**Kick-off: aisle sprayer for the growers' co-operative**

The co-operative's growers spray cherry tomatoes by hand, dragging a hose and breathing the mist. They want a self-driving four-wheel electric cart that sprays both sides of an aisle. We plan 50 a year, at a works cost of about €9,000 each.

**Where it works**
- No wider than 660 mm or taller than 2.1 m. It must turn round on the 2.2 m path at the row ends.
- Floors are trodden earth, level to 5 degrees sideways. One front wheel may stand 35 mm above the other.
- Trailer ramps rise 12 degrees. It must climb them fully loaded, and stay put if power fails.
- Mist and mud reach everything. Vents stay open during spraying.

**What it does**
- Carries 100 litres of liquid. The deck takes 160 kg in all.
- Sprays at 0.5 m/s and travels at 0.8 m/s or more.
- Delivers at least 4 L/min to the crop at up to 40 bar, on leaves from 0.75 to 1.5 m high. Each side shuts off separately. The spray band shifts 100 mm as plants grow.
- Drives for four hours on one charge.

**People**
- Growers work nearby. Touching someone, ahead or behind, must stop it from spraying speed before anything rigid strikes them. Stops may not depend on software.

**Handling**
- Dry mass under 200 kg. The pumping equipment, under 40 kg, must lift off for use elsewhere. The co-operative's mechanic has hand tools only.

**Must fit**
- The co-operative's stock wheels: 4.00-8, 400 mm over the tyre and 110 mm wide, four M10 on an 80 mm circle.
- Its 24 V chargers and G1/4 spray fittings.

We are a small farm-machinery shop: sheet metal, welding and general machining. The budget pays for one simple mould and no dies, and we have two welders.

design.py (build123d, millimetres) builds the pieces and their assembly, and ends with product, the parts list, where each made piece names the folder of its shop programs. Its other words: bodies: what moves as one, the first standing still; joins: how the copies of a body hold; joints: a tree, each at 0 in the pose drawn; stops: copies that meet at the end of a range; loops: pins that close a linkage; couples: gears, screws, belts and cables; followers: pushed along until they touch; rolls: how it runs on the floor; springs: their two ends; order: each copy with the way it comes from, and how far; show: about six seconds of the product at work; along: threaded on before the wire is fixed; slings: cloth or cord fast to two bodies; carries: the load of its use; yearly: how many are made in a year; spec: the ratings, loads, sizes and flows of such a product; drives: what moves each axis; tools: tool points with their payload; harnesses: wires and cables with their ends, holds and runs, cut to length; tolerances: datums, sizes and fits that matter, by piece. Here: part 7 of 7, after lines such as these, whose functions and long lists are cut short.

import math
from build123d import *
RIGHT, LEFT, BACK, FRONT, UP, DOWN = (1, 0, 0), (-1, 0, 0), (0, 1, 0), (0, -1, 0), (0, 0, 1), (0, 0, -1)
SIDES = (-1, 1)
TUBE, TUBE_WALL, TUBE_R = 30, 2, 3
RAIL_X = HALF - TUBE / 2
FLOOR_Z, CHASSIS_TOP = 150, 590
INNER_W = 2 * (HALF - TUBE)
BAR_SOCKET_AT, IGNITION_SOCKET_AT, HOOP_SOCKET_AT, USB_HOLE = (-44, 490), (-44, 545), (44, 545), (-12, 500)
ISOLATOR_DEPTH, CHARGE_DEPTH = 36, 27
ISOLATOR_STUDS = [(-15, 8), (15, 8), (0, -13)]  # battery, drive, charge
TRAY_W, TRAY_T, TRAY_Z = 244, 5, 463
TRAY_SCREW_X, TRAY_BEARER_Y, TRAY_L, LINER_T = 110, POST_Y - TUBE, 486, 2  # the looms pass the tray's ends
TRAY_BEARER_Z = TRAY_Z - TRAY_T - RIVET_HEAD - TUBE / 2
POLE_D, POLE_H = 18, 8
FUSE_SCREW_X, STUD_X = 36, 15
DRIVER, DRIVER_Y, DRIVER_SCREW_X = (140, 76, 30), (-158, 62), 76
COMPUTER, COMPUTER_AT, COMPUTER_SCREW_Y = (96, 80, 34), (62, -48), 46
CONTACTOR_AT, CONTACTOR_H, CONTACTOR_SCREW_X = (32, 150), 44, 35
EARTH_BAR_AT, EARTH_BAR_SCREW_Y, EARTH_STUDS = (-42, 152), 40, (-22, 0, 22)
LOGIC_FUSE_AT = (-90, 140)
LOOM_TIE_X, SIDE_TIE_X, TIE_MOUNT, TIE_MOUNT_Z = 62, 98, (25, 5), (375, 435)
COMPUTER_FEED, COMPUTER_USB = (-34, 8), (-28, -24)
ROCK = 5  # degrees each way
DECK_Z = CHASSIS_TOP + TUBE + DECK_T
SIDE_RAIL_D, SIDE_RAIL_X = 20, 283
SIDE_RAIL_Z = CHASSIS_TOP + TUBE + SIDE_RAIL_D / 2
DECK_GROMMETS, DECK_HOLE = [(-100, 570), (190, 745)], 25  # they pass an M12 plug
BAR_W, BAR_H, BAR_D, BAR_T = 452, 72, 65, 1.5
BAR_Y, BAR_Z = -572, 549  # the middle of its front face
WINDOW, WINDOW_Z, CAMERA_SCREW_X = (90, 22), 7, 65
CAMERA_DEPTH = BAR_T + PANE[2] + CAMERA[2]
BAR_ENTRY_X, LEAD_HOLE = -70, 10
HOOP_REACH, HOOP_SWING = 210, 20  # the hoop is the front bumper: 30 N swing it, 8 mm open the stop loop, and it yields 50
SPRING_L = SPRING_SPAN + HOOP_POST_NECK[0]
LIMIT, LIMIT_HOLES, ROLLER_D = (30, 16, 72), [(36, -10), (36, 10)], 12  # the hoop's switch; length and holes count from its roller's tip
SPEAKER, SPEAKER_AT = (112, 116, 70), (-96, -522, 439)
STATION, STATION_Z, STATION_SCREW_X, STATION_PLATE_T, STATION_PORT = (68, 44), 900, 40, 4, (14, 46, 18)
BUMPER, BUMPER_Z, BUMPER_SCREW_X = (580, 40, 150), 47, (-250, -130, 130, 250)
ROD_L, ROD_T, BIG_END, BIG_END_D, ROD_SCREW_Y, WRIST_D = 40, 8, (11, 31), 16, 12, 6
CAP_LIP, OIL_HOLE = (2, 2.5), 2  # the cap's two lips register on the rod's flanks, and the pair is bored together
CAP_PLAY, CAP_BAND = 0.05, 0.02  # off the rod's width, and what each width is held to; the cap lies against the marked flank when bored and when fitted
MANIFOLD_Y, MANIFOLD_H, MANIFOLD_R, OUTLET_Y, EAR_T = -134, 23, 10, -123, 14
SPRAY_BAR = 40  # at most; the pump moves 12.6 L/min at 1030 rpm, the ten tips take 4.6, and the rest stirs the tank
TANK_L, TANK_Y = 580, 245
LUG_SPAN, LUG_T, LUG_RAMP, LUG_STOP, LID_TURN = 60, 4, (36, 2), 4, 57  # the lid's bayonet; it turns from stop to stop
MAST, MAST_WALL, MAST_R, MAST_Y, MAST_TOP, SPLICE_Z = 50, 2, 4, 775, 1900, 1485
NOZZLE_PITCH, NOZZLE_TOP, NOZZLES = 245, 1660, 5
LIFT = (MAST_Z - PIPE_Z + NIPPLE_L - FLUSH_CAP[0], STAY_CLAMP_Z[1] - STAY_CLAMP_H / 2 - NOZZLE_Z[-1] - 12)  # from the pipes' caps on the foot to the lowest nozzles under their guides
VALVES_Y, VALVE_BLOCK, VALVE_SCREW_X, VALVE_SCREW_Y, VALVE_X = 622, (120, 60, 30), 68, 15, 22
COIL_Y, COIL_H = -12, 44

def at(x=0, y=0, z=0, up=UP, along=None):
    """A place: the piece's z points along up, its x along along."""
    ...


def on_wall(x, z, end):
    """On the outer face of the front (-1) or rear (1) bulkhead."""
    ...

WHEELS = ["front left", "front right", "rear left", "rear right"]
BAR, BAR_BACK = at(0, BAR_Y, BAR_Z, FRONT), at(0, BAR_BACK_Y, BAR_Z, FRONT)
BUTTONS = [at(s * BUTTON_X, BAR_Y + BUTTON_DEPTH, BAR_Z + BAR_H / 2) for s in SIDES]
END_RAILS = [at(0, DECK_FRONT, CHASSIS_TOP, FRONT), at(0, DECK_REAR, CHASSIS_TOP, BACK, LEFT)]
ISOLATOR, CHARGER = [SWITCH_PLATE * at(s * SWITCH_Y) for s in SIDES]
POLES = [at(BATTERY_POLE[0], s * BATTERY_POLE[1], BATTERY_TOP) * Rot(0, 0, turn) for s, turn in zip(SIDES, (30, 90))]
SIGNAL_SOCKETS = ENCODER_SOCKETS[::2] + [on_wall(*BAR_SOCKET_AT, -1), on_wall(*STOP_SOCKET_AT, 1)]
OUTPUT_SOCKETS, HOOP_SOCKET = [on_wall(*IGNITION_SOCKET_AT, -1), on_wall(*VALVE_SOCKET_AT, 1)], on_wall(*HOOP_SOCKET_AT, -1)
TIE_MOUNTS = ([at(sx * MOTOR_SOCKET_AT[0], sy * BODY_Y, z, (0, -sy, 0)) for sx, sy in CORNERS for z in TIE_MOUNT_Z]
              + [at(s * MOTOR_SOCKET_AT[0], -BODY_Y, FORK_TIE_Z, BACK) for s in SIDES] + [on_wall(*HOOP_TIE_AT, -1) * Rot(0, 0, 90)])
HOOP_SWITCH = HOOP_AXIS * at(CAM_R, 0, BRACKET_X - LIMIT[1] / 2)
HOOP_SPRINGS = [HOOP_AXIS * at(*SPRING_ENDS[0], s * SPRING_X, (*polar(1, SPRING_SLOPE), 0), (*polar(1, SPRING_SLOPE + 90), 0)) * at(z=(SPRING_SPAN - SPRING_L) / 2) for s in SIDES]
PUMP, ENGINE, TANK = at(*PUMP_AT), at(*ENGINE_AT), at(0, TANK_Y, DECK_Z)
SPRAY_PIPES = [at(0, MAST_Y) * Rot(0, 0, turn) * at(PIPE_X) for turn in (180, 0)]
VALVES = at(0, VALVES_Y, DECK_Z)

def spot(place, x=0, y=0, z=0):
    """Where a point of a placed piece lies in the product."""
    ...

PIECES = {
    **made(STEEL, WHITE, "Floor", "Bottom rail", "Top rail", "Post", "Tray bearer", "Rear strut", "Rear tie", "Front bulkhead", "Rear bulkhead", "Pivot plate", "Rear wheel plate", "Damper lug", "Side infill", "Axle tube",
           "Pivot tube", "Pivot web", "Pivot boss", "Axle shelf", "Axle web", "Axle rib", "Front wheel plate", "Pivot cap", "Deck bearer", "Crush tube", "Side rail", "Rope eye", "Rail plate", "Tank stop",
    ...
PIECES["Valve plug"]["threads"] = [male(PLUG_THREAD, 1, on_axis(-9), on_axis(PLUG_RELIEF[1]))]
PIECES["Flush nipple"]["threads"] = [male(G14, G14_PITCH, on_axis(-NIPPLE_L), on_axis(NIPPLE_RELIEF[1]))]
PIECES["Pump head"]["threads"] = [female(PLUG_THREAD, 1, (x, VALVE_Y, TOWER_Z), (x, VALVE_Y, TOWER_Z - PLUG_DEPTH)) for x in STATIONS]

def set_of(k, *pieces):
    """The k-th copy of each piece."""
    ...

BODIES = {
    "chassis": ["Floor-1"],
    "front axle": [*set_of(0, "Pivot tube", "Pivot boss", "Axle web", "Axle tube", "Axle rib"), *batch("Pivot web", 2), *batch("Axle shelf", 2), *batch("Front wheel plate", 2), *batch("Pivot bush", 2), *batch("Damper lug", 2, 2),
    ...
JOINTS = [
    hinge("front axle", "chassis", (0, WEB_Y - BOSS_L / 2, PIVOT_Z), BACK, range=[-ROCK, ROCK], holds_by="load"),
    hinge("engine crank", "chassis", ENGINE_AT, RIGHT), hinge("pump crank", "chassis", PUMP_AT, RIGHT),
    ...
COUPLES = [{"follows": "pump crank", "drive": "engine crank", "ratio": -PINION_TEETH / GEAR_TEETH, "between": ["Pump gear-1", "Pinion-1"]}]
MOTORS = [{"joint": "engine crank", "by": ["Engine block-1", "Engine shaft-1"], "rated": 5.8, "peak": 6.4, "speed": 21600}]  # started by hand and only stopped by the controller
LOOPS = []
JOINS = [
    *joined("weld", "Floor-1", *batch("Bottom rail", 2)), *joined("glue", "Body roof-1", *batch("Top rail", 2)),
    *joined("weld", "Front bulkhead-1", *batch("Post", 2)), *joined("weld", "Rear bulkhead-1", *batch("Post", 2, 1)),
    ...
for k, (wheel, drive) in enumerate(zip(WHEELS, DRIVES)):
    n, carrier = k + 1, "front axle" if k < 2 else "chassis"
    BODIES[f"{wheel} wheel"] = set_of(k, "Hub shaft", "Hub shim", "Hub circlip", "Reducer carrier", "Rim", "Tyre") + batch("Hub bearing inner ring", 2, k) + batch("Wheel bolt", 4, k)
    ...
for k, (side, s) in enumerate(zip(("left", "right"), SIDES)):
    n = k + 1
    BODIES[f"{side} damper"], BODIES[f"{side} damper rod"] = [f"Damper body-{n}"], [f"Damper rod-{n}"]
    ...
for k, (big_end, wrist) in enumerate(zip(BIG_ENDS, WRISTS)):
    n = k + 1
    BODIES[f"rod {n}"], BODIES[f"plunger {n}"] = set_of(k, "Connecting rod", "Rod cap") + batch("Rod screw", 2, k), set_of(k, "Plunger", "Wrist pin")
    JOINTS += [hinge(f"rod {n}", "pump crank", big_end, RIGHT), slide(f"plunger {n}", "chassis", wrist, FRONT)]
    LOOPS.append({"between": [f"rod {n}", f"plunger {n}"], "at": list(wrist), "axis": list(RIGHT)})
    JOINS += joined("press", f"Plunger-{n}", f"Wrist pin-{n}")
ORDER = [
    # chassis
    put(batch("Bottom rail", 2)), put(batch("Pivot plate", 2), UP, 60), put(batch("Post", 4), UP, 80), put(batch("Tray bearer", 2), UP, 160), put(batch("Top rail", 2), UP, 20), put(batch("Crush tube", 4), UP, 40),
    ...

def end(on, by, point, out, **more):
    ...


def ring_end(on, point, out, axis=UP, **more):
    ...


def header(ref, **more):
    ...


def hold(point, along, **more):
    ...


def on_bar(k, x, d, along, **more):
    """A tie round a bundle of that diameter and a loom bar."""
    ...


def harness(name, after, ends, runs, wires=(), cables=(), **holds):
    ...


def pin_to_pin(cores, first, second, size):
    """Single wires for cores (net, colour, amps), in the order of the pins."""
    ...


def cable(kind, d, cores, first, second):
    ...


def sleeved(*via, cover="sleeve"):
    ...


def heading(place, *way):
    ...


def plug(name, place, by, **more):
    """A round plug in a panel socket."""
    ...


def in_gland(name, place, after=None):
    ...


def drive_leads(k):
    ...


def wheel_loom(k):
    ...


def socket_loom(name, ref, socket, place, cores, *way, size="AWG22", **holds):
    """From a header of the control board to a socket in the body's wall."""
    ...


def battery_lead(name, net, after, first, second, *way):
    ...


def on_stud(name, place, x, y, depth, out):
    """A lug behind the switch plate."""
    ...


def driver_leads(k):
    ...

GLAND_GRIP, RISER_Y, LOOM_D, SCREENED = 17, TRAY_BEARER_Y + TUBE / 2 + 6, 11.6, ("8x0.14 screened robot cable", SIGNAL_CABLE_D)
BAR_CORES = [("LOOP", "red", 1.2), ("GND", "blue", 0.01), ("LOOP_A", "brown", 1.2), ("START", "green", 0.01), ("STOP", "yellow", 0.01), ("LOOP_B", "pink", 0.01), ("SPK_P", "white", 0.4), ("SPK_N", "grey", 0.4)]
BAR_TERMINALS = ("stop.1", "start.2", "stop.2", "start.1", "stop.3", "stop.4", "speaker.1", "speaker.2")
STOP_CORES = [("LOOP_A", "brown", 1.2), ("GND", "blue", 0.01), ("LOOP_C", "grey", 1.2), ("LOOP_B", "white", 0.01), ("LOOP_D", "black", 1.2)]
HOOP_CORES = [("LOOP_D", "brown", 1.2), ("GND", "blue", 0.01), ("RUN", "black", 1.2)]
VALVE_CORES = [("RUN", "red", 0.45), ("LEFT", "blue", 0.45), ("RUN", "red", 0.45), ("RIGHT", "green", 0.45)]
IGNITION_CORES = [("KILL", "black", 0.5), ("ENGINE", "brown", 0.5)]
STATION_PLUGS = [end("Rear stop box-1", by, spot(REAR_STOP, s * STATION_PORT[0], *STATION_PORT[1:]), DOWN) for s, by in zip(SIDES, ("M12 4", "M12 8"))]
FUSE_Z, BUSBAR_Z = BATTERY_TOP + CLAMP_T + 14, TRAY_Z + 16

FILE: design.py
POLE_LUGS = [ring_end("Battery-1", spot(pole, z=POLE_H), heading(pole, *RIGHT)) for pole in POLES]
ISOLATOR_LUGS = [on_stud("Isolator-1", ISOLATOR, *point, ISOLATOR_DEPTH, out) for point, out in zip(ISOLATOR_STUDS, (UP, (0, 0.87, 0.5), DOWN))]
CHARGE_LUGS = [on_stud("Charging socket-1", CHARGER, s * STUD_X, 0, CHARGE_DEPTH, out) for s, out in zip(SIDES, (DOWN, BACK))]
MINUS_STUD = Vector(EARTH_BAR_AT[0], EARTH_BAR_AT[1] + EARTH_STUDS[2], BUSBAR_Z)
LIVE_STUD = (CONTACTOR_AT[0] - STUD_X, CONTACTOR_AT[1], TRAY_Z + CONTACTOR_H)
COMPUTER_TOP = at(*COMPUTER_AT, TRAY_Z + COMPUTER[2])
HARNESSES = [
    *[lead for k in range(4) for lead in (*drive_leads(k), wheel_loom(k))],
    battery_lead("Battery plus", "BAT", "Fuse screw-2", POLE_LUGS[0], ring_end("Main fuse-1", (0, -STUD_X, FUSE_Z), FRONT), 86),
    battery_lead("Fuse to isolator", "BAT", "Fuse screw-2", ring_end("Main fuse-1", (0, STUD_X, FUSE_Z), RIGHT), ISOLATOR_LUGS[0], 160, [60, 0, 420], [100, -38, 432]),
    battery_lead("Battery minus", "GND", "Tray screw-4", POLE_LUGS[1], ring_end("Minus busbar-1", MINUS_STUD, BACK),
                 280, [EARTH_BAR_AT[0], 236, 410], [EARTH_BAR_AT[0], RISER_Y + 8, TRAY_BEARER_Z], [EARTH_BAR_AT[0], 240, 476]),
    battery_lead("Charge plus", "CHARGE", "Socket nut-1", CHARGE_LUGS[0], ISOLATOR_LUGS[2], 96, [118, -8, 330]),
    harness("Isolator loom", "Tray screw-4",
            {"isolator": ISOLATOR_LUGS[1], "socket": CHARGE_LUGS[1], "contactor": ring_end("Contactor-1", LIVE_STUD, BACK), "minus": ring_end("Minus busbar-1", MINUS_STUD + (0, 0, 2), (0.7, 0.7, 0))},
            [["isolator", 275, [112, 60, 412], [108, 190, 412], "tie"], ["socket", 210, [116, 190, 398], "tie"],
             ["tie", 215, [30, RISER_Y + 2, 428], [STUD_X + 3, RISER_Y, 478], "contactor"], ["tie", 220, [5, 246, 416], [-12, RISER_Y + 8, TRAY_BEARER_Z + 5], [-14, 235, 478], "minus"]],
            [["BAT", "isolator.1", "contactor.1", "10 mm2 silicone red", 40], ["GND", "socket.1", "minus.1", "10 mm2 silicone black", 40]],
            tie=hold((70, TRAY_BEARER_Y, TRAY_BEARER_Z - TUBE / 2 - 6.6), LEFT, tie="Tray bearer-2")),
    *driver_leads(0), *driver_leads(1),
    harness("Logic fuse feed", "Tray screw-4", {"stud": ring_end("Contactor-1", Vector(LIVE_STUD) + (0, 0, 2), (-0.7, 0.7, 0)),
                                                "fuse": end("Logic fuse-1", "spade 6.3", (LOGIC_FUSE_AT[0], LOGIC_FUSE_AT[1] + 18, TRAY_Z + 10), BACK)},
            [["stud", 145, [-45, 190, 510], [-80, 194, 486], "fuse"]], [["BAT", "stud.1", "fuse.1", "6 mm2 silicone red", 4]]),
    harness("Board supply", "Unit screw-1", {"fuse": end("Logic fuse-1", "spade 6.3", (LOGIC_FUSE_AT[0], LOGIC_FUSE_AT[1] - 18, TRAY_Z + 10), FRONT), "board": header("J1"),
                                             "minus": ring_end("Minus busbar-1", (EARTH_BAR_AT[0], EARTH_BAR_AT[1] + EARTH_STUDS[0], BUSBAR_Z + 2), (-0.87, -0.5, 0))},
            [["fuse", 53, "pad"], ["minus", 90, [-78, 108, 474], "pad"], ["pad", 100, [-96, 16, 505], "board"]],
            [["VIN", "fuse.1", "board.1", "AWG18 red", 4], ["GND", "minus.1", "board.2", "AWG18 black", 4]], pad=hold((-96, 60, TRAY_Z + 2.5), FRONT, by="tape", on="Control tray-1")),
    harness("Coil lead", "Unit screw-1", {"board": header("J3"), "coil": end("Contactor-1", "lead", (CONTACTOR_AT[0], CONTACTOR_AT[1] - 20, TRAY_Z + 32), FRONT, row=list(RIGHT), pitch=2)},
            [["board", 85, [-36, 10, 504], "pad", 105, [0, 98, 497], "coil"]], [["RUN", "board.1", "coil.1", "AWG22 red", 0.25], ["MAIN", "board.2", "coil.2", "AWG22 blue", 0.25]],
            pad=hold((-32, 62, TRAY_Z + DRIVER[2] + 2), BACK, by="tape", on="Motor driver-2")),
    harness("Computer lead", "Unit screw-1", {"board": header("J7"), "computer": end("Computer-1", "pluggable 3.81 4", spot(COMPUTER_TOP, *COMPUTER_FEED), UP, row=list(BACK))},
            [sleeved("board", 95, [0, -52, 526], "computer", cover="twisted")],
            [[net, f"board.{pin}", f"computer.{pin}", f"AWG22 {colour}", 0.7] for pin, (net, colour) in enumerate(zip(("LOGIC", "GND", "BUS_A", "BUS_B"), ("red", "black", "white", "blue")), 1)]),
    socket_loom("Sensor bar loom", "J2", "Signal socket-3", SIGNAL_SOCKETS[2], BAR_CORES, 105, [-96, -110, 502], "tray", 128, [-74, -222, 478], tray=hold((-92, -165, TRAY_Z + 3), FRONT, by="tape", on="Control tray-1")),
    socket_loom("Rear stop loom", "J10", "Signal socket-4", SIGNAL_SOCKETS[3], STOP_CORES, 170, [0, -22, 514], [70, -22, 528], "first", 105, "second", 154,
                first=on_bar(1, SIDE_TIE_X, 4.8, BACK), second=on_bar(2, SIDE_TIE_X, 4.8, BACK)),
    socket_loom("Valve loom", "J4", "Output socket-2", OUTPUT_SOCKETS[1], VALVE_CORES, 78, "first", 105, "second", 154, first=on_bar(1, -SIDE_TIE_X, 4.4, BACK), second=on_bar(2, -SIDE_TIE_X, 4.4, BACK)),
    socket_loom("Ignition loom", "J8", "Output socket-1", OUTPUT_SOCKETS[0], IGNITION_CORES, 76, "tie", 176, [-80, -190, 556], tie=on_bar(0, -SIDE_TIE_X, 3.4, FRONT)),
    socket_loom("Hoop loom", "J11", "Hoop socket-1", HOOP_SOCKET, HOOP_CORES, 130, "tie", 220, [-30, -170, 566], [40, -225, 550], tie=on_bar(0, -LOOM_TIE_X, 3.8, FRONT), size="AWG24"),
    harness("Hoop lead", "Bar bolt-4", {"switch": end("Hoop switch-1", "mould", spot(HOOP_SWITCH, LIMIT[2]), BACK), "plug": plug("Hoop socket-1", HOOP_SOCKET, "M12 5", exit=list(RIGHT))},
            [["switch", 100, "tie", 95, "plug"]], [], cable("3x0.34 cable", 4.7, HOOP_CORES, "switch", "plug"), tie=hold(spot(TIE_MOUNTS[10], z=TIE_MOUNT[1] + 2.4), LEFT, tie="Tie mount-11")),
    harness("Sensor bar lead", "Thumb screw-2",
            {"plug": plug("Signal socket-3", SIGNAL_SOCKETS[2], "M12 8", after="Bar bolt-4", fitted_in_place=True), "strip": {"by": "strip", "at": list(spot(BAR_BACK, BAR_ENTRY_X, 0, 10)), "along": list(FRONT)},
             "stop": end("Stop button contacts-1", "ferrule", spot(BUTTONS[1], -14, 0, -38), LEFT, row=list(BACK), pitch=7),
             "start": end("Start button contacts-1", "ferrule", spot(BUTTONS[0], 14, 0, -38), RIGHT, row=list(BACK), pitch=14),
             "speaker": end("Loudspeaker-1", "lead", Vector(SPEAKER_AT) + (0, 0, SPEAKER[1] / 2), UP, row=list(RIGHT), pitch=1.6)},
            [["plug", 180, "gland", 27, "strip"], ["strip", 12, "fork"], ["fork", 145, [-40, -548, 524], "pad", 140, "stop"], ["fork", 130, [-105, -556, 545], "start"],
             ["fork", 95, [-84, -546, 546], [SPEAKER_AT[0], SPEAKER_AT[1], 524], "speaker"]],
            [[net, f"strip.{pin}", to, f"0.25 mm2 {colour}", amps] for pin, ((net, colour, amps), to) in enumerate(zip(BAR_CORES, BAR_TERMINALS), 1)], cable("8x0.25 cable", 6.3, BAR_CORES, "plug", "strip"),
            gland=in_gland("Signal gland-1", BAR_BACK * at(BAR_ENTRY_X, up=DOWN), "@bar back"), fork=hold(spot(BAR_BACK, BAR_ENTRY_X, 0, 22), FRONT),
            pad=hold((50, -540, BAR_Z - BAR_H / 2 + 4), RIGHT, by="tape", on="Bar cover-1")),
    harness("Rear stop lead", "Station screw-2", {"station": STATION_PLUGS[1], "plug": plug("Signal socket-4", SIGNAL_SOCKETS[3], "M12 8")},
            [["station", 120, "post", 430, [45, 802, 650], [150, 770, 655], [*DECK_GROMMETS[1], DECK_Z], [180, 715, 568], "rail", 280, [112, 470, 540], "plug"]], [],
            cable("5x0.34 cable", 5.6, STOP_CORES, "station", "plug"), post=hold((STATION_PORT[0], MAST_Y + MAST / 2 + 3, 700), DOWN, by="tape", on="Lower post-1"),
            rail=hold((RAIL_X, 605, CHASSIS_TOP - TUBE - 3), FRONT, tie="Top rail-2")),
    harness("Bumper lead", "Station screw-2", {"bumper": end("Rear bumper-1", "mould", spot(END_RAILS[1], STATION_PORT[0], BUMPER_Z + BUMPER[1] / 2, 8), UP), "station": STATION_PLUGS[0]},
            [["bumper", 172, [-40, 836, 735], "station"]], [], cable("2x0.5 cable", 5, [("LOOP_C", "brown", 1.2), ("LOOP_D", "blue", 1.2)], "bumper", "station")),
    harness("Valve lead", "Valve screw-2",
            {"plug": plug("Output socket-2", OUTPUT_SOCKETS[1], "M12 4"),
             **{side: end(f"Valve coil-{k + 1}", "lead", spot(VALVES, s * VALVE_X, COIL_Y - 15, VALVE_BLOCK[2] + 22), FRONT, row=list(RIGHT), pitch=2) for k, (side, s) in enumerate(zip(("left", "right"), SIDES))}},
            [sleeved("plug", 112, "rail", 200, [*DECK_GROMMETS[0], 600], "fork"), ["fork", 112, [-66, 568, 675], "left"], ["fork", 162, [-40, 560, 682], "right"]],
            [[net, f"plug.{pin}", to, f"AWG22 {colour}", amps] for pin, ((net, colour, amps), to) in enumerate(zip(VALVE_CORES, ("left.1", "left.2", "right.1", "right.2")), 1)],
            rail=hold((3 - INNER_W / 2, 428, CHASSIS_TOP - 20), BACK, tie="Top rail-1"), fork=hold((*DECK_GROMMETS[0], DECK_Z + 20), UP)),
    harness("Ignition lead", "Clip knob-1", {"plug": plug("Output socket-1", OUTPUT_SOCKETS[0], "M12 4", exit=list(LEFT)), "engine": end("Engine block-1", "bullet", spot(ENGINE, 10, -73, -75), LEFT, row=list(BACK), pitch=8)},
            [sleeved("plug", 340, [-222, -297, 534], [-290, -308, 595], "rail", 335, [-272, -384, 648], [-130, -318, 700], "engine")], pin_to_pin(IGNITION_CORES, "plug", "engine", "AWG22"),
            rail=hold((-SIDE_RAIL_X - SIDE_RAIL_D / 2 - 2, -350, SIDE_RAIL_Z), FRONT, tie="Side rail-1")),
    harness("Camera cable", "Window screw-2", {"camera": end("Depth camera-1", "USB-C", spot(BAR, 0, WINDOW_Z, -CAMERA_DEPTH), BACK, row=list(RIGHT)),
                                               "computer": end("Computer-1", "USB-C", spot(COMPUTER_TOP, *COMPUTER_USB), UP, row=list(RIGHT), after="Bar bolt-4")},
            [["camera", 34, "bar", 225, "wall", 140, "pad", 145, [34, -100, 548], "computer"]], [], [{"kind": "USB cable", "d": 4, "from": "camera", "to": "computer", "amps": 0.7}],
            bar=in_gland("Split gland-2", BAR_BACK * at(0, WINDOW_Z, up=DOWN), "@bar back"), wall=in_gland("Split gland-1", on_wall(*USB_HOLE, -1)),
            pad=hold((32, -172, TRAY_Z + DRIVER[2] + 2.5), BACK, by="tape", on="Motor driver-1", after="Bar bolt-4")),
]

product = {
    "name": "Greenhouse spraying robot",
    "yearly": 50,
    "pieces": PIECES, "bodies": BODIES, "joins": JOINS, "joints": JOINTS, "loops": LOOPS, "couples": COUPLES, "drives": MOTORS, "order": ORDER, "harnesses": HARNESSES,
    "stops": [{"joint": "front axle", "at": -s * ROCK, "between": set_of(k, "Damper rod", "Damper body")} for k, s in enumerate(SIDES)]
             + [{"joint": "nozzle carriage", "at": z, "between": pair} for z, pair in zip(LIFT, (["Flush cap-1", "Mast foot-1"], [f"Nozzle body-{NOZZLES}", "Stay clamp-2"]))]
             + [{"joint": "tank lid", "at": turn, "between": ["Tank lid-1", "Tank-1"]} for turn in (0, LID_TURN)]
             + [{"joint": "hoop", "at": turn, "between": ["Hoop lever-1", "Hoop post-5"]} for turn in (0, HOOP_SWING)],
    "springs": [{"copy": f"Hoop spring-{k + 1}", "from": ["hoop", list(spot(spring))], "to": ["chassis", list(spot(spring, z=SPRING_L))]} for k, spring in enumerate(HOOP_SPRINGS)],
    "followers": [{"joint": "hoop switch", "between": ["Switch plunger-1", "Hoop lever-2"], "toward": -1}],
    "slings": [[f"{side} mast hose-1", "chassis", "nozzle carriage"] for side in ("Left", "Right")],
    "rolls": {"along": list(FRONT), "wheels": [[f"{wheel} wheel", f"Tyre-{k + 1}"] for k, wheel in enumerate(WHEELS)]},
    "tools": [{"on": "Deck sheet-1", "at": [0, TANK_Y, DECK_Z], "payload_kg": 160}],
    "carries": [{"on": ["Deck sheet-1"], "newtons": 1600}],
    "tolerances": {"Connecting rod": {"features": [{"at": [CAP_LIP[1] / 2, s * (BIG_END[1] - CAP_PLAY) / 2, 0], "place": CAP_BAND} for s in SIDES]},
                   "Rod cap": {"features": [{"at": [CAP_LIP[1] / 2, s * BIG_END[1] / 2, 0], "place": CAP_BAND} for s in SIDES]}},
    "show": [{"move": {"mast knob": 180}, "seconds": 0.3}, {"move": {"nozzle carriage": 70}, "seconds": 0.7}, {"move": {"mast knob": 0}, "seconds": 0.3},
             {"move": {"regulator knob": -540, "start button": 3, "engine crank": 1440}, "seconds": 1, "steady": True},
             {"move": {"roll": 500, "start button": 0, "engine crank": 3600}, "seconds": 1, "steady": True},
             {"move": {"roll": 1000, "engine crank": 5760}, "seconds": 1, "steady": True},
             {"move": {"roll": 400, "engine crank": 10080}, "seconds": 2, "steady": True}],
    "spec": {"grams": 154000,
             "volts": 24, "size": [600, 1581, 1905],
             "loads": [{"in": name, "bar": SPRAY_BAR} for name in set_of(0, "Pump head", "Delivery manifold", "Nozzle pipe")],
             "flows": [{"of": "water", "bar": SPRAY_BAR, "in": list(spot(PUMP, 0, OUTLET_Y)), "out": list(spot(pipe, 40, 0, NOZZLE_TOP)), "bore": 4} for pipe in SPRAY_PIPES]},
}
